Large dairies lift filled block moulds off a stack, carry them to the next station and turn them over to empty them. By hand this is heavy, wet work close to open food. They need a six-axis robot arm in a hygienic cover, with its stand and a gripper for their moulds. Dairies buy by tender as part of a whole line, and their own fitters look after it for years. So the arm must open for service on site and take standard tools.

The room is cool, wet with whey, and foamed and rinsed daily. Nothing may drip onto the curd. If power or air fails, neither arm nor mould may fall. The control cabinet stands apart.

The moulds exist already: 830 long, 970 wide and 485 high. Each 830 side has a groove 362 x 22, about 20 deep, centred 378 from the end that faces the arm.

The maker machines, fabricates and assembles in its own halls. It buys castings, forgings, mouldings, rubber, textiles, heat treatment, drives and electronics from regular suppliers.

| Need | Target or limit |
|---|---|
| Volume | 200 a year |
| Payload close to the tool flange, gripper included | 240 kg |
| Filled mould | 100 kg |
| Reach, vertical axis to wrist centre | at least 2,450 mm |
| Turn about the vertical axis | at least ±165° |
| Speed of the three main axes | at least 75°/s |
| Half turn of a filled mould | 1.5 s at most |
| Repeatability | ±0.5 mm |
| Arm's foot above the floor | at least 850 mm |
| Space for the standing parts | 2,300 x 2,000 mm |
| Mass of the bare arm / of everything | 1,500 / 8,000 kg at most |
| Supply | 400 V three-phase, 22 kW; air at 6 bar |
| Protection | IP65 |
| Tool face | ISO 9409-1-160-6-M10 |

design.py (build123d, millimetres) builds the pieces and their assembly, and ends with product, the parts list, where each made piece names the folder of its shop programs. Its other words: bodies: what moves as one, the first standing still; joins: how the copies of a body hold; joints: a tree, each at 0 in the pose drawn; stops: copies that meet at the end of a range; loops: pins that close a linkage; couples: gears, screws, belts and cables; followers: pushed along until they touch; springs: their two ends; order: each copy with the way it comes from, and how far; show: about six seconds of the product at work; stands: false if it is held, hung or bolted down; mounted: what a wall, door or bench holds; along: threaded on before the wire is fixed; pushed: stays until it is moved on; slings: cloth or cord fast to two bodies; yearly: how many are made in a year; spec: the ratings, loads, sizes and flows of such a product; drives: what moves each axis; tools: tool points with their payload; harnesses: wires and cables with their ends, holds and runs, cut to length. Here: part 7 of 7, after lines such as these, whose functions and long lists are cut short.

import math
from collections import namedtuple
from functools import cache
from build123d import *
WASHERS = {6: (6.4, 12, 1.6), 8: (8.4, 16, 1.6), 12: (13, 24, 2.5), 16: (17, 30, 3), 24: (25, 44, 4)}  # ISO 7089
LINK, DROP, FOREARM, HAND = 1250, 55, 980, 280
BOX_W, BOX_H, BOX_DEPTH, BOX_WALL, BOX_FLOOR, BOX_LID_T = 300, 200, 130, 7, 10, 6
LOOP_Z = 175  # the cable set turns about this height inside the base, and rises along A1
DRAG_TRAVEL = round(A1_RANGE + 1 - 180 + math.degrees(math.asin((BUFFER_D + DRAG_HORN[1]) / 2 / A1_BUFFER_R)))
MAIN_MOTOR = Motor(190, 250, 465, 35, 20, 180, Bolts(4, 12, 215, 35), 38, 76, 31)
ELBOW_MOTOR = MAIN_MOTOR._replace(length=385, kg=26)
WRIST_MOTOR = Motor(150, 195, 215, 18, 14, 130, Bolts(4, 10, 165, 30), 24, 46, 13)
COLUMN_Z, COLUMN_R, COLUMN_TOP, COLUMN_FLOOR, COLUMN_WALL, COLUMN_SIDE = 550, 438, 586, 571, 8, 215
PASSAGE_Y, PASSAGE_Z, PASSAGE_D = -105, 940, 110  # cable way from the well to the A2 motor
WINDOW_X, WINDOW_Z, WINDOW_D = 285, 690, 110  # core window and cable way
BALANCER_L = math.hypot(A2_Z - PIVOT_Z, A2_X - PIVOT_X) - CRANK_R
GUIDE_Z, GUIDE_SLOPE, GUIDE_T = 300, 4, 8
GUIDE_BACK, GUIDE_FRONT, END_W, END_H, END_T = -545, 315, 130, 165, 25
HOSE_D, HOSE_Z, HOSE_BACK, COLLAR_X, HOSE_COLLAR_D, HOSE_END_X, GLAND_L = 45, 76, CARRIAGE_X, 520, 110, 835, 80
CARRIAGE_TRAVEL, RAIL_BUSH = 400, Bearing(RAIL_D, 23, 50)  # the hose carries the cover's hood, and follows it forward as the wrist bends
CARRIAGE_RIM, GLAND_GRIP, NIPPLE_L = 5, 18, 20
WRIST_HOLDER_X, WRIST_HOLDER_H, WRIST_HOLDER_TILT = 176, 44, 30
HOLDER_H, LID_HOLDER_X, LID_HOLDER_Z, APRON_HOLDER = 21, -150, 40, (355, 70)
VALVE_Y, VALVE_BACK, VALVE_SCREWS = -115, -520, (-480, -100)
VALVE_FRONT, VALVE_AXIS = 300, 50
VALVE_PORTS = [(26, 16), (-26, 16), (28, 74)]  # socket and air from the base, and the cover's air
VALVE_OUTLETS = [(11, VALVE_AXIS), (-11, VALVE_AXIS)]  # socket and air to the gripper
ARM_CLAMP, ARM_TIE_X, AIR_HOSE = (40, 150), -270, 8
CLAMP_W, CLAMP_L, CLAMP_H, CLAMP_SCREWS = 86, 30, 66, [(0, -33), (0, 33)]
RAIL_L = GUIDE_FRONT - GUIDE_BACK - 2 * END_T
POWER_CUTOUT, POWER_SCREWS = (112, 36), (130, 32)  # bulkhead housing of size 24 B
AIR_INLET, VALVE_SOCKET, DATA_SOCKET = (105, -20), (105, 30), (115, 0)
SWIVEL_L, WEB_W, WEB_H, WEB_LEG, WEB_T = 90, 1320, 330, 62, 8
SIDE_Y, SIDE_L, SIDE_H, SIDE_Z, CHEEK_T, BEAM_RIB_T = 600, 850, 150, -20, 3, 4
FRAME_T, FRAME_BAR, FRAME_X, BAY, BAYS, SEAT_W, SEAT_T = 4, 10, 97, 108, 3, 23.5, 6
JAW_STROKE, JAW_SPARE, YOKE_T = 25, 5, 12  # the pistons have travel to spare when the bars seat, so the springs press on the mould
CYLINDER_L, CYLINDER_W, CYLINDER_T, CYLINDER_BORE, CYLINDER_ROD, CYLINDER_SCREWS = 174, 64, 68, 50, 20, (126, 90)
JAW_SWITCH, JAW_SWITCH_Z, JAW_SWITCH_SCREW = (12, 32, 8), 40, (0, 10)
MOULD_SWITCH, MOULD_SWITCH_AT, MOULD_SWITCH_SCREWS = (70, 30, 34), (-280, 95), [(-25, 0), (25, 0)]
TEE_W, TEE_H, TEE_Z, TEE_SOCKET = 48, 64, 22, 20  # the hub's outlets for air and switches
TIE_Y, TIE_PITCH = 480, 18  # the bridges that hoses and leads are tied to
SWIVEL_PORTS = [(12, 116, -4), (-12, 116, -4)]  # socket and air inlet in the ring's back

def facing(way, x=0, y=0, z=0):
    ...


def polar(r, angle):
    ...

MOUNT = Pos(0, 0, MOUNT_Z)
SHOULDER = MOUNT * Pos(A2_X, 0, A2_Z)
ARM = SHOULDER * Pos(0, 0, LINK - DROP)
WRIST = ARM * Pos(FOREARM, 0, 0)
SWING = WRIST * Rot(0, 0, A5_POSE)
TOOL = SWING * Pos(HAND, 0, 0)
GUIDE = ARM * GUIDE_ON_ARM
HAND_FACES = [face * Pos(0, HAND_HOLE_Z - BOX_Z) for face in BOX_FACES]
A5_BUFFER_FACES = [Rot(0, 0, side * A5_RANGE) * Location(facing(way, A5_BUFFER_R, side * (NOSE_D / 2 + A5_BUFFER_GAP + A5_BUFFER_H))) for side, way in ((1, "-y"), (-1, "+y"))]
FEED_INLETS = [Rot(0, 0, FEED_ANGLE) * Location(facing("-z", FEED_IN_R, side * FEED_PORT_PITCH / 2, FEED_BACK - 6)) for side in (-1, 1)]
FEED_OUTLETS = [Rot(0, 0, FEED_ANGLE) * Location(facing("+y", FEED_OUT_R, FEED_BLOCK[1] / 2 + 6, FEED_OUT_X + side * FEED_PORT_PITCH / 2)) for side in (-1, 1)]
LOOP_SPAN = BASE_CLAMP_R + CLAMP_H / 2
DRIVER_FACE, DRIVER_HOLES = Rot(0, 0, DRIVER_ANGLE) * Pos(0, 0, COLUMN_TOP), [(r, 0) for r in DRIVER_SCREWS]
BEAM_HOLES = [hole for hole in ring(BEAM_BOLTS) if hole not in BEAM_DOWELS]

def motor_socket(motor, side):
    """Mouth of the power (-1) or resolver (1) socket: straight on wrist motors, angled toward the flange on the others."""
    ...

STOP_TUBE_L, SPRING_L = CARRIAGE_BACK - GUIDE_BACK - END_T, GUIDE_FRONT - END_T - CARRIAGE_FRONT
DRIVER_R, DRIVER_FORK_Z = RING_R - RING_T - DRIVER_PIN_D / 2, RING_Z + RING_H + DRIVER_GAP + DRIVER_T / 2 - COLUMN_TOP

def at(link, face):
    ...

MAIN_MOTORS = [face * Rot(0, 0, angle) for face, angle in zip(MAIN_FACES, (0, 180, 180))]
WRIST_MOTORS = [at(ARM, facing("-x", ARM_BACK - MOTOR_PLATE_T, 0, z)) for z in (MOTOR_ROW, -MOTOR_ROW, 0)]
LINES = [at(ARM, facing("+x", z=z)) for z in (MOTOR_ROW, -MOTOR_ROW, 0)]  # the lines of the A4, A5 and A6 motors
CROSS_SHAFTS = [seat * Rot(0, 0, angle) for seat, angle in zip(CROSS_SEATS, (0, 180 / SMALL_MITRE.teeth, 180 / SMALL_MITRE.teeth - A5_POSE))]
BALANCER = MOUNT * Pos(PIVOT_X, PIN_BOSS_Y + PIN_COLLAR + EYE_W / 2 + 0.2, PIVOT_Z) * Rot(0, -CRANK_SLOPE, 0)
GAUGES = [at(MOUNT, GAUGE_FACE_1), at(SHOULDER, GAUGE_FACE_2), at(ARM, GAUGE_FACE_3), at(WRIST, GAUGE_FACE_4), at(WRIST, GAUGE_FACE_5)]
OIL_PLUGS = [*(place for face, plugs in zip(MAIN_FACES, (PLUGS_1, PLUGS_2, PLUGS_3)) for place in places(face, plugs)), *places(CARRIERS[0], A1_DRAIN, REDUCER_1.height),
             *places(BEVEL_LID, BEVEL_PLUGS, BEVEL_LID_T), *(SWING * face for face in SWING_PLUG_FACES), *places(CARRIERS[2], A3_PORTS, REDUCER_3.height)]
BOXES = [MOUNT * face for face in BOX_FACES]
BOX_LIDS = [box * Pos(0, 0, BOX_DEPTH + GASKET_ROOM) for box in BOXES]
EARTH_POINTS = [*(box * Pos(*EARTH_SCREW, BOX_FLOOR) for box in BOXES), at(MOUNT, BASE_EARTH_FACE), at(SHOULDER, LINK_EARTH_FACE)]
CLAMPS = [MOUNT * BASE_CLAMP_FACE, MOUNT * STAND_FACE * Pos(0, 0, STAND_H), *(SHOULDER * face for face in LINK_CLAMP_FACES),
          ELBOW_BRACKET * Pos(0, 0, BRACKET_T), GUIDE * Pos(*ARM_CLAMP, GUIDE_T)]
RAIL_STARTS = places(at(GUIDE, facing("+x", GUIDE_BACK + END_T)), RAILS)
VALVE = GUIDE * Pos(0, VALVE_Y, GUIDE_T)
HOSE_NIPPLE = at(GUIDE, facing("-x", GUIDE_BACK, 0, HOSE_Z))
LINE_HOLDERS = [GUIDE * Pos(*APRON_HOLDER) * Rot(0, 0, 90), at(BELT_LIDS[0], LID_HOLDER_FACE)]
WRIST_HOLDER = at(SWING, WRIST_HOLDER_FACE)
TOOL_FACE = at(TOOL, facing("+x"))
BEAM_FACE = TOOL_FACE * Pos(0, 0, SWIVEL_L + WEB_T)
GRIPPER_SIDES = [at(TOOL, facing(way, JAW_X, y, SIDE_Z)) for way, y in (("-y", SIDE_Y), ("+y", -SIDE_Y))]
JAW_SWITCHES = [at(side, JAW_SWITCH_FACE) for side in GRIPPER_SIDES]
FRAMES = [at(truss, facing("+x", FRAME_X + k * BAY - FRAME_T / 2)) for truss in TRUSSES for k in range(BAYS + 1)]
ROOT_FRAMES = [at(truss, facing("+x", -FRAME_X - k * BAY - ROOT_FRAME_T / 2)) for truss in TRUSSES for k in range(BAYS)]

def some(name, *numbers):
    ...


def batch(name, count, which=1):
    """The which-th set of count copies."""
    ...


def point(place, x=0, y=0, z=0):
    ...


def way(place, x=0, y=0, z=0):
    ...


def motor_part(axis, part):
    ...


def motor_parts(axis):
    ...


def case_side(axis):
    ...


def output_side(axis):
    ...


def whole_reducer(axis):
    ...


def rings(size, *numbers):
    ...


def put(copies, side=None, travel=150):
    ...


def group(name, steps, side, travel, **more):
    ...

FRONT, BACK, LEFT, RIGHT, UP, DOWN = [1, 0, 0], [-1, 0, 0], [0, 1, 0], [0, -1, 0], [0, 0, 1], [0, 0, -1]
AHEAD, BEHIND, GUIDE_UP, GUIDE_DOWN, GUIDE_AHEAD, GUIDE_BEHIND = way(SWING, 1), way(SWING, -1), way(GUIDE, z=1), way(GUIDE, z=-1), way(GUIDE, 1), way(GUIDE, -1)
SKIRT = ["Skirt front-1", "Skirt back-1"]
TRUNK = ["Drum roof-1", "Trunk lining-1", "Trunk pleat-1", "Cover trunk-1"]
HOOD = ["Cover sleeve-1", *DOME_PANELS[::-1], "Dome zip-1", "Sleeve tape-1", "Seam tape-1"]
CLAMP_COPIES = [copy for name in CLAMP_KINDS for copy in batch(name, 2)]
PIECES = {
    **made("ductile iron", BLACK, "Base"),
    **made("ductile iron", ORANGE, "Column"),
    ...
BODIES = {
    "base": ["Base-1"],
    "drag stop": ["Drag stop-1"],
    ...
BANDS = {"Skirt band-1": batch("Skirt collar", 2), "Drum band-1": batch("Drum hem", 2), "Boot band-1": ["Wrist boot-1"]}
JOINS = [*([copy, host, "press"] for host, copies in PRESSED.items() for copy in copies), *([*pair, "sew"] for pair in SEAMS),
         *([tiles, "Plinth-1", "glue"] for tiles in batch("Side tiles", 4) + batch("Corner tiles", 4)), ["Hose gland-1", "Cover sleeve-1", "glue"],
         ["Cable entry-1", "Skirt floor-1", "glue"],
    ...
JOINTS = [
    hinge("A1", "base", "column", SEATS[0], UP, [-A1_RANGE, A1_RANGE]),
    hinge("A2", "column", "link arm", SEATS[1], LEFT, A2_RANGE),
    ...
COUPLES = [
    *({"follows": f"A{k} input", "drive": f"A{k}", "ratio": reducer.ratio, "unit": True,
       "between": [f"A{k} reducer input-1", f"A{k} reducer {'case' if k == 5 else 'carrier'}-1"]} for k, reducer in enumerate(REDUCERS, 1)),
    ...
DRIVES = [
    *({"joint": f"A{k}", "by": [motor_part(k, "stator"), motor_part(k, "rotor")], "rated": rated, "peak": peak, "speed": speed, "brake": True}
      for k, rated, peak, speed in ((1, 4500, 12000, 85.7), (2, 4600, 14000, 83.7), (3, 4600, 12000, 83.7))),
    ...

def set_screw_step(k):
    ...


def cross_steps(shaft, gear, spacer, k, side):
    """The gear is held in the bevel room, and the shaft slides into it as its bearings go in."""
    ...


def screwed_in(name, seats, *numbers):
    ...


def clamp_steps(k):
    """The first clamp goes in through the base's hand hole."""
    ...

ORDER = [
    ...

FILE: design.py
    *group("A4 shaft", [put("A4 shaft-1"), put("Large needle bush-1", BACK), put(rings(6012, 1), BACK), put("A4 retainer-1", BACK), put(batch("Key", 2, 3), LEFT, 20),
                        put("A4 pulley-1", BACK), set_screw_step(3)], BACK, 950),
    *(step for k in (1, 2) for step in group(f"jack shaft {k}", [put(f"Jack shaft-{k}"), put(rings(6204, k), BACK, 200), put(rings(6204, k + 8), FRONT), put(batch("Key", 2, k), LEFT, 20),
                                                                put(f"Jack retainer-{k}", BACK, 200), put(f"Jack pulley-{k}", BACK), set_screw_step(k), put(f"Coupling-{k}", BACK)], BACK, 250)),
    put(batch("Rear retainer screw", 6), BACK, 250),
    put("Rear belt-1", BACK, 250), {"put": ["Tension roller-1"], "path": [[-60, 0, 0], [0, 200, 0]]}, put("Roller screw-1", BACK, 250),
    *group("A5 shaft", [put("A5 shaft-1"), put(["Small needle bush-1", "Small needle bush-2", "Tube seal-1"], BACK),
                        put(["Small needle bush-3", "Small needle bush-4", "Tube seal-2"], FRONT), put("Key-7", LEFT, 20), put("A5 pulley-1", BACK), set_screw_step(4)], BACK, 1100),
    put("Rear belt-2", BACK, 250), {"put": ["Long tension roller-1"], "path": [[-50, 0, 0], [0, -20, 0], [-200, 0, 0]]}, put("Long roller screw-1", BACK, 250),
    {"put": ["Key-8"], "path": [[0, 8, 0], [500, 0, 0]]}, put("Tube mitre gear-1", FRONT, 500), put("Circlip-1", FRONT, 500),
    *group("A6 shaft", [put("A6 shaft-1"), put("Thrust bearing-2", BACK), put("Shaft collar-1", BACK), set_screw_step(12), put("Key-9", LEFT, 20), put("Coupling-3", BACK)], BACK, 1100),
    put("Thrust bearing-1", FRONT, 500), put("Gear shim-4", FRONT, 500), {"put": ["Key-10"], "path": [[0, 15, 0], [500, 0, 0]]},
    *(put(copy, FRONT, 500) for copy in ("End mitre gear-1", "Gear washer-1", "Gear screw-1")),
    put(["Plate dowel-1", "Plate diamond pin-1"], BACK), put("Motor plate-1", BACK), put(batch("Motor plate screw", 8), BACK), put("Hatch lid-1", LEFT), put(batch("Hatch screw", 6), LEFT),
    *(step for k in (1, 2, 3) for step in (put([*motor_parts(k + 3), f"Wrist motor rotor-{k}"], BACK, 350), put(batch("Wrist motor screw", 4, k), BACK, 300))),
    *cross_steps("A5 cross shaft-1", "Cross mitre gear-1", "A5 spacer-1", 1, UP), *cross_steps("A6 cross shaft-1", "Small mitre gear-1", "A6 spacer-1", 2, DOWN),
    put("Bevel lid-1", FRONT, 400), put(batch("Bevel lid screw", 4) + some("Oil plug", 7, 8), FRONT, 400), *screwed_in("Wrist buffer", A5_BUFFER_FACES, 1, 2),
    *screwed_in("Gauge cartridge", GAUGES, 4, 5),
    *group("hand", [
        put("Swing housing-1"), put("A5 O-ring-1", UP), put(["A6 O-ring-1", "Torque pin-1"], AHEAD), *screwed_in("Oil plug", OIL_PLUGS, 9, 10),
        *group("A6 gear", [put(whole_reducer(6)), put(rings(6208, 3), BEHIND), *(put(copy, BEHIND) for copy in ("End mitre gear-2", "Gear washer-2", "Gear screw-2"))], AHEAD, 300),
        put(case_side(6)[3:] + ["Flange diamond pin-1"], AHEAD),
        put(whole_reducer(5), UP), put(case_side(5)[3:], UP), put(rings(6016, 1), DOWN), put("Tool flange-1", AHEAD), put(output_side(6)[1:] + ["Tool dowel-1"], AHEAD)], FRONT, 350),
    put(["Carrier dowel-1", "Carrier diamond pin-1", "A5 screw ring-1"], UP), put(output_side(5)[1:], UP), *group("A5 input shaft", [put("A5 input shaft-1"), put(batch("Key", 2, 9), FRONT, 20)], UP, 150),
    put("Draw screw-1", UP),
    *group("trunnion", [
        put("Trunnion-1"), *group("cross shaft 3", [put("A6 cross shaft-2"), put(rings(6204, 7), UP), put("Cross shaft seal-3", DOWN), put(rings(6204, 8), DOWN)], DOWN, 200),
        put("Bearing retainer-3", DOWN), put(batch("Retainer screw", 3, 3), DOWN), put("A6 spacer-2", UP), put("Gear shim-3", UP), put(batch("Key", 2, 8), way(CROSS_SHAFTS[2], 1), 80),
        put("Small mitre gear-2", UP), set_screw_step(11)], DOWN, 200, lead=-330, at=point(WRIST)),  # it turns as the spiral teeth go into mesh
    put(batch("Trunnion screw", 6), DOWN),
    put(["Fork pulley-1", "Plain pulley-2"], UP), set_screw_step(5), set_screw_step(8), put("A5 belt-1", UP), put("Tension roller-2", UP), put("Roller screw-2", UP),
    put("Belt lid-1", UP), put(batch("Belt lid screw", 8), UP),
    put(["Fork pulley-2", "Plain pulley-1"], DOWN), set_screw_step(6), set_screw_step(7), put("A6 belt-1", DOWN), put("Tension roller-3", DOWN), put("Roller screw-3", DOWN),
    put("Belt lid-2", DOWN), put(batch("Belt lid screw", 8, 2), DOWN),
    put(["Balancer barrel-1", "Balancer rod-1"], LEFT, 300), put(batch("Pin cap", 2), LEFT), put(batch("Pin screw", 2), LEFT),
    put("Clamp stand-1", LEFT, 300), put(batch("Stand screw", 2), UP, 40), put("Harness bracket-1", LEFT), put("Bracket screw-1", LEFT),
    put(batch("Guide post", 2), GUIDE_UP),
    *group("guide frame", [
        put("Guide plate-1"), *group("rear end", [put("Guide end-1"), put("Hose nipple-1", GUIDE_BEHIND)], GUIDE_UP, 100),
        *group("front end", [put("Guide end-2"), put("Hose socket-1", GUIDE_AHEAD)], GUIDE_UP, 100),
        *group("apron", [put("Guide apron-1"), put(batch("Apron cheek", 2), GUIDE_DOWN), put("Guide line holder-1", GUIDE_UP), put("Holder nut-1", GUIDE_DOWN)], GUIDE_DOWN, 150),
        put(batch("Guide end screw", 4), GUIDE_DOWN)], GUIDE_UP, 200),
    put(batch("Post screw", 2), GUIDE_UP), put("Valve unit-1", GUIDE_UP, 250), put(batch("Valve screw", 2), GUIDE_UP, 250),
    *group("rails", [
        put("Hose carriage-1"), put(batch("Rail bush", 2), GUIDE_BEHIND), put(batch("Guide rail", 2), GUIDE_AHEAD, 400),
        put(batch("Stop tube", 2), GUIDE_BEHIND, 300), put(batch("Return spring", 2), GUIDE_AHEAD, 600)], GUIDE_UP, 250),
    put(some("Rail screw", 1, 3), GUIDE_BEHIND), put(some("Rail screw", 2, 4), GUIDE_AHEAD), {"put": ["Hose bellows-1"], "in_place": "threaded"},
    put("Stop rod-1", GUIDE_UP), put("Stop rod screw-1", GUIDE_AHEAD), put(["Guide line holder-2", "Wrist line holder-1"], UP),
    {"put": ["Protective hose-1"], "in_place": "threaded"}, *({"put": [copy], "along": "Protective hose-1"} for copy in ("Hose collar-1", "Hose gland-1")),
    *(step for k in (1, 2) for step in (put(f"Box-{k}", way(BOXES[k - 1], z=1)), put([*batch("Box screw", 4, k), f"Earth washer-{k}", f"Box gasket-{k}"], way(BOXES[k - 1], z=1), 200),
                                        put([f"Earth screw-{k}", *batch("Gasket stop", 4, k)], way(BOXES[k - 1], z=1)))),
    *(put(f"Earth {part}-{k}", side, 250) for k, side in ((3, BACK), (4, LEFT)) for part in ("washer", "screw")),
    *(step for k in range(1, 7) for step in clamp_steps(k)), put(batch("Clamp nut", 2), DOWN, 30),
    *(put(copies, way(face, z=1)) for k, face in enumerate(HAND_FACES, 1) for copies in (f"Hand lid-{k}", batch("Hand lid screw", 4, k))),
    *group("connector lid", [put("Connector lid-1"), put(["Power socket-1", "Air inlet-1", "Valve socket-1"], BACK), put(batch("Socket screw", 4), BACK)], BACK, 100), put(batch("Box lid screw", 4), BACK),
    *group("converter lid", [put("Converter lid-1"), put("Data socket-1", LEFT), put(batch("Standoff", 6), RIGHT), put("Converter board-1", RIGHT), put(batch("Board screw", 6), RIGHT)], LEFT, 100),
    put(batch("Box lid screw", 4, 2), LEFT), put("Plug guard-1", RIGHT), put(batch("Guard screw", 2), RIGHT),
    put(["Swivel hub-1", "Swivel ring-1", "Boot ring-1"], AHEAD), put(batch("Tool screw", 11) + ["Beam dowel-1", "Beam diamond pin-1"], AHEAD),
    {"put": ["Skirt floor-1"], "in_place": "tied"}, put("Cable entry-1", UP, 40),
    *({"put": [cloth], "in_place": "tied"}
      for cloth in (*batch("Skirt collar", 2), *SKIRT, *batch("Drum hem", 2), *batch("Drum panel", 2), *TRUNK, *HOOD, "Wrist boot-1", "Waist zip-1", *BANDS)),
    *group("gripper", [
        put("Gripper beam-1"), put(batch("Arm chord", 8), AHEAD), put(batch("Root frame", len(ROOT_FRAMES)), AHEAD, SIDE_L), put(batch("Arm frame", len(FRAMES)), AHEAD, SIDE_L),
        put(batch("Chord cap", 8), AHEAD), put(batch("Beam rib", 2), BEHIND),
        *(step for k, side in enumerate(GRIPPER_SIDES, 1) for step in (
            put([f"Gripper cheek-{k}", *batch("Arm brace", 2 * BAYS, 2 * k - 1)], way(side, z=-1)),
            put(batch("Arm brace", 2 * BAYS, 2 * k) + batch("Cylinder seat", 2, k) + batch("Arm strut", 2, k), way(side, z=1)),
            *group(f"jaw {k}", [put([f"Cylinder body-{k}", f"Cylinder yoke-{k}"]), put(f"Clamp bar-{k}", way(side, z=1)), put(batch("Bar screw", 4, k), way(side, z=-1)),
                                put(f"Jaw switch-{k}", BEHIND), put(f"Jaw switch screw-{k}", BEHIND)], way(side, z=1), 150),
            put(batch("Cylinder screw", 4, k), way(side, z=-1)))),
        put("Mould switch-1", AHEAD), put(batch("Mould switch screw", 2), BEHIND)], AHEAD, 200),
    put(batch("Beam screw", len(BEAM_HOLES)), AHEAD),
    {**put("Block mould-1", AHEAD, 1000), "aside": {copy: way(side, z=-JAW_STROKE) for jaw, side in zip(("left jaw", "right jaw"), GRIPPER_SIDES) for copy in BODIES[jaw]}},
]

DATA_NETS = ("+24V", "GND", "A", "B", "SCREEN", "SCREEN")


def resolver_nets(axis):
    return [f"EXC{axis}", "GND", *(f"{signal}{axis}{pole}" for signal in ("SIN", "COS") for pole in "PN"), f"SENSOR{axis}", "GND", "SCREEN"]


def end(copy, by, face, **more):
    return {"on": copy, "by": by, "at": point(face), "out": way(face, z=1), **more}


def breakout(place, along):
    return {"at": place, "along": along}


def motor_ends(axis):
    motor, place = MAIN_MOTOR if axis < 3 else ELBOW_MOTOR if axis == 3 else WRIST_MOTOR, (MAIN_MOTORS + WRIST_MOTORS)[axis - 1]
    angled = {"exit": FRONT} if axis > 3 else {}
    return {f"{plug}{axis}": end(motor_part(axis, "housing"), by, at(place, motor_socket(motor, side)), keyed="label and length of its branch", **angled)
            for plug, by, side in (("XM", "M23 6", -1), ("XP", "M17 9", 1))}


def motor_cable(axis):
    """One module of X30, poles 1 to 3 and 11, 12, with its earth terminal; the plug is M23, 5 + PE, whose third place is the earth contact."""
    size, d, amps = (4, 11.9, 14) if axis <= 3 else (1.5, 8.5, 7)
    module = "abcdef"[axis - 1]
    cores = [(f"U{axis}", "1", "black", amps), (f"V{axis}", "2", "brown", amps), ("PE", "PE", "green-yellow", 0),
             (f"BRAKE{axis}", "11", "red 0.75 mm2", 1), ("BRAKE 0V", "12", "blue 0.75 mm2", 1), (f"W{axis}", "3", "grey", amps)]
    return {"kind": f"4x{size}+2x0.75 screened robot cable 600 V", "d": d, "from": "X30", "to": f"XM{axis}",
            "cores": [[net, module + pole, str(pin), colour, load] for pin, (net, pole, colour, load) in enumerate(cores, 1)]}


def signal_cable(kind, d, start, finish, nets, colours):
    return {"kind": kind, "d": d, "from": start, "to": finish, "cores": [[net, str(pin), str(pin), colour, 0.1] for pin, (net, colour) in enumerate(zip(nets, colours), 1) if net]}


def resolver_cable(axis):
    """Four twisted pairs; the screen's drain wire takes the ninth pin at both ends."""
    return signal_cable("4x2x0.14+1x0.14 screened robot cable", 6, f"J{axis + 1}", f"XP{axis}", resolver_nets(axis), (*CORE_COLOURS[:8], "black"))


def earth_end(k, out):
    """A ring lug on an earth screw's washer."""
    return {"on": f"Earth screw-{k}", "by": "ring M8", "at": point(EARTH_POINTS[k - 1], z=WASHERS[8][2]), "out": out, "row": way(EARTH_POINTS[k - 1], z=1)}


def air_hose(start, finish):
    return {"kind": "PU hose 8x6", "d": AIR_HOSE, "from": start, "to": finish}


def jaw_hose(k, side):
    """From the swivel hub's outlet at the beam's middle, along the beam's front, to a cylinder."""
    front = SWIVEL_L + WEB_T
    return {"name": f"Jaw air {k}", "after": "Swivel hub-1",
            "ends": {"hub": end("Swivel hub-1", "fitting", TOOL_FACE * Pos(side * TEE_W / 2, 0, front + TEE_Z) * Rot(0, side * 90, 0)),
                     "cylinder": end(f"Cylinder body-{k}", "fitting", at(GRIPPER_SIDES[k - 1], facing("-x", -CYLINDER_L / 2, 0, 12)), after="Beam screw-1")},
            "holds": {"beam": {"tie": "Gripper beam-1", "at": point(TOOL, front + AIR_HOSE / 2 + 0.3, side * TIE_Y), "along": way(TOOL, y=side), "after": "Beam screw-1"}},
            "runs": [["hub", 464, "beam", 440, point(TOOL, front + 28, side * (SIDE_Y - 30), SIDE_Z / 2), "cylinder"]], "cables": [air_hose("hub", "cylinder")]}


def switch_lead(switch, face, socket, outputs, run, **more):
    """From a switch to its socket on the swivel hub; the pins are those of IEC 60947-5-2."""
    return {"name": f"Lead of {switch}", "after": "Beam screw-1", "ends": {"hub": end("Swivel hub-1", "M8 4", socket, keyed="side and length"), "switch": end(switch, "lead", face)},
            "runs": [["hub", *run, "switch"]], **more,
            "cables": [signal_cable("4x0.25 robot cable", SWITCH_LEAD, "hub", "switch", ("IO 24V", outputs[0], "IO 0V", outputs[1]), ("brown", "white", "blue", "black"))]}


def jaw_lead(k, side):
    front, height = SWIVEL_L + WEB_T, 2 * TIE_PITCH
    return switch_lead(f"Jaw switch-{k}", JAW_SWITCHES[k - 1] * Pos(0, -JAW_SWITCH_SCREW[1], JAW_SWITCH[2]), BEAM_FACE * Pos(side * TEE_W / 2, TEE_SOCKET, TEE_Z) * Rot(0, side * 90, 0),
                       (f"OPEN{k}", f"SEATED{k}"), [440, "beam", 410, point(TOOL, front + 22, side * (SIDE_Y - 45), height), point(TOOL, front + 120, side * (SIDE_Y - 40), height / 2)],
                       holds={"beam": {"tie": "Gripper beam-1", "at": point(TOOL, front + SWITCH_LEAD / 2 + 0.3, side * TIE_Y, height), "along": way(TOOL, y=side)}})


CORE_COLOURS = ("white", "brown", "green", "yellow", "grey", "pink", "blue", "red", "black", "violet")  # DIN 47100
SWITCH_LEAD = 4.8
GRIPPER_NETS = ("IO 24V", "IO 0V", "OPEN1", "SEATED1", "OPEN2", "SEATED2", "MOULD")
VALVE_NETS = (*GRIPPER_NETS, "GRIP", "JAW AIR", "COVER AIR")
VALVE_FACES = [*(at(VALVE, facing("-x", VALVE_BACK - 12, *port)) for port in VALVE_PORTS), *(at(VALVE, facing("+x", VALVE_FRONT + 12, *port)) for port in VALVE_OUTLETS)]
SWIVEL_FACES = [at(TOOL_FACE, facing("-z", *port)) for port in SWIVEL_PORTS]
BASE_LOOP = [point(MOUNT, x - LOOP_SPAN / 2, 0, LOOP_Z + z) for x, z in (polar(LOOP_SPAN / 2, angle) for angle in range(225, 361, 45))]
FEED_FACES = [LINES[2] * port for port in FEED_INLETS + FEED_OUTLETS]

# The cabinet stands apart, with the breakers and fuses of every rail. What it gives, and the way it takes:
#   400 V, three phases   one inverter for each motor: 14 A for A1 to A3, 7 A for A4 to A6; X30, 4 or 1.5 mm2, plugs XM1 to XM6
#   protective earth      X30's frame to the earth screws of both boxes, of the base and of the link arm, and one core to each motor;
#                         the screens of resolver and data cables meet on the converter board, which has a lead to its box's earth screw
#   24 V, 6 A             brake outputs, 1 A each; X30, the 0.75 mm2 pair of each motor cable
#   24 V, 0.5 A           valve output, two pressure switches and the gripper's five signals; X32, plug XV, then XG, XF, XR, XS, two slip rings and three switches.
#                         The controller lifts a mould only on SEATED1, SEATED2 and MOULD with JAW AIR off, and leaves it only on OPEN1 and OPEN2
#   24 V, 0.4 A, RS-485   X31 to J1 of the converter board, which makes 5 V and 3.3 V; its J2 to J7 feed and read
#                         the resolver and the temperature sensor of each motor, plugs XP1 to XP6
#   air, 6 bar            inlet, valve unit, feed-through on A4, one hose over A5, swivel, both cylinders; the regulator feeds the cover through bellows and blue hose
# The stop buttons on the pendant and the fence drop the cabinet's contactors: the inverters lose their supply, and the springs shut all brakes.
HARNESSES = [
    {"name": "Cable set", "after": "Clamp screw-12",
     "ends": {"X30": end("Power socket-1", "heavy-duty", at(BOX_LIDS[0], facing("-z", z=BOX_LID_T - 16)), drawn="Power socket-1", row=way(BOX_LIDS[0], 1), amps=40, fitted_in_place=True),
              "inlet": end("Air inlet-1", "fitting", at(BOX_LIDS[0], facing("-z", *AIR_INLET, BOX_LID_T - 12))),
              "X32": end("Valve socket-1", "M12 12", at(BOX_LIDS[0], facing("-z", *VALVE_SOCKET, BOX_LID_T - 12)), drawn="Valve socket-1", fitted_in_place=True),
              **{f"J{axis + 1}": {"board": "Converter board-1", "ref": f"J{axis + 1}", "keyed": "label"} for axis in range(1, 7)},
              **{name: plug for axis in range(1, 7) for name, plug in motor_ends(axis).items()},
              "XV": end("Valve unit-1", "M12 12", VALVE_FACES[0]), "supply": end("Valve unit-1", "fitting", VALVE_FACES[1]),
              "PE2": earth_end(2, UP), "PE3": earth_end(3, RIGHT), "PE4": earth_end(4, DOWN)},
     "holds": {**{f"c{k}": {"by": CLAMP_COPIES[k - 1], "at": point(clamp, z=CLAMP_H / 2), "along": way(clamp, 1)} for k, clamp in enumerate(CLAMPS, 1)},
               "power": breakout(point(BOXES[0], z=-10), FRONT), "signals": breakout(point(BOXES[1], z=-10), RIGHT),
               "window": {"by": "glue", "on": "Column-1", "at": point(MOUNT, WINDOW_X, COLUMN_SIDE - 5, WINDOW_Z - WINDOW_D / 2 + 12.5), "along": RIGHT},  # a tie on a bonded base
               "column": breakout(point(MOUNT, 185, 20, 800), RIGHT), "arm": breakout(point(ARM, -40, 150, 342), BACK),
               "wrist": {"tie": "Guide plate-1", "at": point(GUIDE, ARM_TIE_X, ARM_CLAMP[1], GUIDE_T + 13), "along": GUIDE_BEHIND},
               "motors": breakout(point(ARM, -375, 145, 270), DOWN), "valve": breakout(point(GUIDE, -680, 60, 10), RIGHT),
               "elbow": breakout(point(ARM, -170, -270, 150), RIGHT), "cuff": breakout(point(CLAMPS[1], 60, 0, CLAMP_H / 2), way(CLAMPS[1], 1))},

     "runs": [["X30", 132, "power"], ["inlet", 190, "power"], ["X32", 190, "power"], *([f"J{k}", 137, "signals"] for k in range(2, 8)),
              {"via": ["power", 260, point(MOUNT, -345, 0, 305), "c1"], "cover": "braid"},
              {"via": ["signals", 685, point(MOUNT, -20, 350, 310), point(MOUNT, -120, 270, 262), point(MOUNT, -280, 150, 275), point(MOUNT, -305, 50, 270), "c1"], "cover": "conduit 25"},
              ["signals", 150, point(BOXES[1], -20, 30, 45), "PE2"], ["power", 345, point(MOUNT, -370, -50, 300), point(MOUNT, -300, -90, 180), "PE3"], ["c3", 135, "PE4"],
              {"via": ["c1", 1590, *BASE_LOOP, point(MOUNT, z=440), point(MOUNT, z=750), point(MOUNT, 15, 100, 860), point(MOUNT, 60, 225, 780), "c2"], "cover": "braid"},
              {"via": ["cuff", 440, point(MOUNT, 300, 425, 715), point(MOUNT, 365, 370, 675), point(MOUNT, 305, 280, 652), "window", 320, point(MOUNT, 240, 105, 730), "column"],
               "cover": "ties"},
              *(["column", length, point(MOUNT, 160, PASSAGE_Y + 20, PASSAGE_Z - 60), point(MOUNT, 60, PASSAGE_Y + 30, PASSAGE_Z - 10), point(MOUNT, 20, 20, 880), plug]
                for plug, length in (("XM1", 600), ("XP1", 660))),
              *(["column", length, point(MOUNT, 220, PASSAGE_Y + 30, PASSAGE_Z - 50), point(MOUNT, 285, PASSAGE_Y - 30, PASSAGE_Z + 10), plug]
                for plug, length in (("XM2", 545), ("XP2", 525))),
              {"via": ["c2", 60, "cuff"], "cover": "braid"},
              {"via": ["cuff", 980, point(SHOULDER, -200, 470, -270), point(SHOULDER, -40, 510, -100), point(SHOULDER, 0, 500, 200), "c3", 170, "c4"], "cover": "conduit 34"},
              {"via": ["c4", 950, point(SHOULDER, -40, 495, LINK - 50), "c5", 680, point(ARM, 285, 480, 195), point(ARM, 285, 330, 315), point(ARM, 170, 165, 332), "c6", 83, "arm",
                       232, "wrist"], "cover": "braid"},
              {"via": ["arm", 555, point(ARM, -120, 110, 290), point(ARM, -125, 0, 265), point(ARM, -140, -160, 235), "elbow"], "cover": "ties"},
              ["elbow", 210, "XM3"], ["elbow", 260, "XP3"],
              *(["motors", length, plug] for plug, length in (("XM4", 165), ("XP4", 215), ("XM5", 480), ("XP5", 550), ("XM6", 310), ("XP6", 380))),
              {"via": ["wrist", 140, "motors"], "cover": "ties"}, {"via": ["wrist", 440, "valve"], "cover": "ties"}, ["valve", 210, "XV"], ["valve", 320, point(VALVE, -640, -10, 0), "supply"]],
     "cables": [*(motor_cable(axis) for axis in range(1, 7)), *(resolver_cable(axis) for axis in range(1, 7)),
                signal_cable("12x0.14 robot cable", 5.8, "X32", "XV", VALVE_NETS, CORE_COLOURS), air_hose("inlet", "supply")],
     "wires": [["PE", f"X30.PE{k}", f"PE{k}.1", "6 mm2 green-yellow flex"] for k in (2, 3, 4)]},
    {"name": "Data lead", "after": "Board screw-1",
     "ends": {"X31": end("Data socket-1", "M17 8", at(BOX_LIDS[1], facing("-z", *DATA_SOCKET, BOX_LID_T - 12)), drawn="Data socket-1"), "J1": {"board": "Converter board-1", "ref": "J1"},
              "stud": {**earth_end(2, way(BOXES[1], -1)), "at": point(EARTH_POINTS[1])}},
     "runs": [{"via": ["X31", 72, "J1"], "cover": "twisted"}, ["J1", 350, point(BOXES[1], 50, -70, 80), point(BOXES[1], -80, -70, 50), point(BOXES[1], -110, -25, 20), "stud"]],
     "wires": [*([net, f"X31.{pin}", f"J1.{pin}", f"AWG24 {colour}", 0.4 if pin < 3 else 0.05]
                 for pin, (net, colour) in enumerate(zip(DATA_NETS, ("red", "black", "green", "yellow", "grey")), 1)), ["SCREEN>PE", "J1.6", "stud.1", "AWG22 green-yellow"]]},
    {"name": "Earth lead", "after": "Socket screw-4",
     "ends": {"frame": end("Power socket-1", "ferrule", at(BOX_LIDS[0], facing("-x", 1 - POWER_CUTOUT[0] / 2, 0, BOX_LID_T - 12))),
              "stud": earth_end(1, way(BOXES[0], -1))},
     "runs": [["frame", 200, point(BOXES[0], -125, 0, 70), "stud"]], "wires": [["PE", "frame.1", "stud.1", "6 mm2 green-yellow flex"]]},
    {"name": "Cover air", "after": "Hose bellows-1",
     "ends": {"regulator": end("Valve unit-1", "fitting", VALVE_FACES[2]), "nipple": end("Hose nipple-1", "fitting", HOSE_NIPPLE * Pos(0, 0, NIPPLE_L))},
     "runs": [["regulator", 200, point(GUIDE, GUIDE_BACK - 95, -44, HOSE_Z), "nipple"]], "cables": [air_hose("regulator", "nipple")]},
    # The gripper's hose and cable lie still as far as the feed-through on A4. From there they turn with the fork, and cross A5 over its axis in one free bow
    {"name": "Forearm air", "after": "Swivel hub-1",
     "ends": {"XG": end("Valve unit-1", "M8 8", VALVE_FACES[3]), "valve": end("Valve unit-1", "fitting", VALVE_FACES[4]),
              "XF": end("Feed stator-1", "M8 8", FEED_FACES[0]), "feed": end("Feed stator-1", "fitting", FEED_FACES[1])},
     "holds": {"apron": {"by": "Guide line holder-1", "at": point(LINE_HOLDERS[0], z=HOLDER_H), "along": LEFT}, "root": breakout(point(ARM, 450, 150, 90), [0.8, 0, -0.6])},
     "runs": [["XG", 220, point(GUIDE, 392, -60, 40), point(GUIDE, 368, 10, 24), "apron"], ["valve", 255, point(GUIDE, 405, -80, 42), point(GUIDE, 380, 10, 24), "apron"],
              {"via": ["apron", 290, point(GUIDE, 362, 145, -30), point(ARM, 400, 152, 150), "root"], "cover": "grey braid"}, ["root", 126, "XF"], ["root", 156, "feed"]],
     "cables": [air_hose("valve", "feed"), signal_cable("8x0.14 robot cable", 4.9, "XG", "XF", GRIPPER_NETS, CORE_COLOURS)]},
    {"name": "Gripper air", "after": "Swivel hub-1",
     "ends": {"XR": end("Feed rotor-1", "M8 8", FEED_FACES[2]), "feed": end("Feed rotor-1", "fitting", FEED_FACES[3]),
              "XS": end("Swivel ring-1", "M8 8", SWIVEL_FACES[0]), "swivel": end("Swivel ring-1", "fitting", SWIVEL_FACES[1])},
     "holds": {"fork": {"by": "Guide line holder-2", "at": point(LINE_HOLDERS[1], z=HOLDER_H), "along": FRONT},
               "hand": {"by": "Wrist line holder-1", "at": point(WRIST_HOLDER, z=WRIST_HOLDER_H), "along": way(WRIST_HOLDER * Rot(0, WRIST_HOLDER_TILT, 0), 1)}},
     "runs": [["XR", 275, point(WRIST, -305, 70, 195), point(WRIST, -230, 10, 210), "fork"], ["feed", 280, point(WRIST, -290, 82, 195), point(WRIST, -225, 16, 210), "fork"],
              {"via": ["fork", 360, point(WRIST, 0, 5, 222), point(SWING, 90, 0, 196), "hand"], "cover": "grey braid"}, ["hand", 85, "XS"], ["hand", 111, "swivel"]],
     "cables": [air_hose("feed", "swivel"), signal_cable("8x0.14 robot cable", 4.9, "XR", "XS", GRIPPER_NETS, CORE_COLOURS)]},
    jaw_hose(1, 1), jaw_hose(2, -1), jaw_lead(1, 1), jaw_lead(2, -1),
    switch_lead("Mould switch-1", at(BEAM_FACE * Pos(*MOULD_SWITCH_AT), facing("+x", MOULD_SWITCH[0] / 2, 0, TEE_Z)), at(BEAM_FACE, facing("+y", 0, TEE_H / 2, TEE_Z)), (None, "MOULD"), [285]),
]

product = {
    "name": "Six-axis arm in a hygienic cover",
    "yearly": 200,
    "pieces": PIECES, "bodies": BODIES, "joins": JOINS, "joints": JOINTS, "couples": COUPLES, "drives": DRIVES, "order": ORDER, "harnesses": HARNESSES,
    "followers": [{"joint": "drag stop", "between": ["Drag stop-1", "Buffer-3"], "pushed": True}],
    "stops": [*({"joint": "drag stop", "at": side * DRAG_TRAVEL, "between": ["Drag stop-1", "Drag guide-1"]} for side in (-1, 1)),
              {"joint": "carriage", "at": 0, "between": ["Hose carriage-1", "Stop tube-1"]}, {"joint": "carriage", "at": CARRIAGE_TRAVEL, "between": ["Hose carriage-1", "Stop rod-1"]}],
    "springs": [{"copy": f"Return spring-{k}", "from": ["carriage", point(start, z=RAIL_L - SPRING_L)], "to": ["forearm", point(start, z=RAIL_L)]} for k, start in enumerate(RAIL_STARTS, 1)],
    "loops": [{"between": ["balancer rod", "link arm"], "at": point(BALANCER, BALANCER_L), "axis": LEFT},
              {"between": ["column", "cover drum"], "type": "slot", "along": way(DRIVER_FACE, 1), "at": point(MOUNT * DRIVER_FACE, DRIVER_R, 0, DRIVER_FORK_Z), "axis": UP}],
    "slings": [["Cover trunk-1", "cover drum", "carriage"], ["Wrist boot-1", "carriage", "boot ring"], ["Hose bellows-1", "carriage", "forearm"]],
    "stands": False, "mounted": ["Plinth-1"],
    "tools": [{"on": "Tool flange-1", "at": point(TOOL), "payload_kg": 240}],  # close to the flange; this long gripper leaves 100 kg for mould and curd
    "show": [{"move": {"left jaw": JAW_STROKE, "right jaw": JAW_STROKE}, "seconds": 0.3}, {"move": {"left jaw": 0, "right jaw": 0}, "seconds": 0.3},
             {"move": {"A2": -6, "A3": -12, "A4": -17, "A6": 23, "boot ring": 17}, "seconds": 1},
             {"move": {"A1": 90, "A2": -11, "A3": 11, "A4": 0, "A5": -45, "A6": 0, "boot ring": 0}, "seconds": 1.4},
             {"move": {"A6": 180}, "seconds": 1.2}, {"move": {"A6": 0}, "seconds": 1.2},
             {"move": {"A1": 0, "A2": 0, "A3": 0, "A5": 0}, "seconds": 1.4}],
    # The arm's 1270 kg, and as estimates: plinth with its plate 5500, cover, rings and hose guide 70, gripper 80
    "spec": {"grams": 6920000, "volts": 400, "watts": 22000, "ip": 65, "mates": [["Tool flange-1", "PCD 160"]]},
}
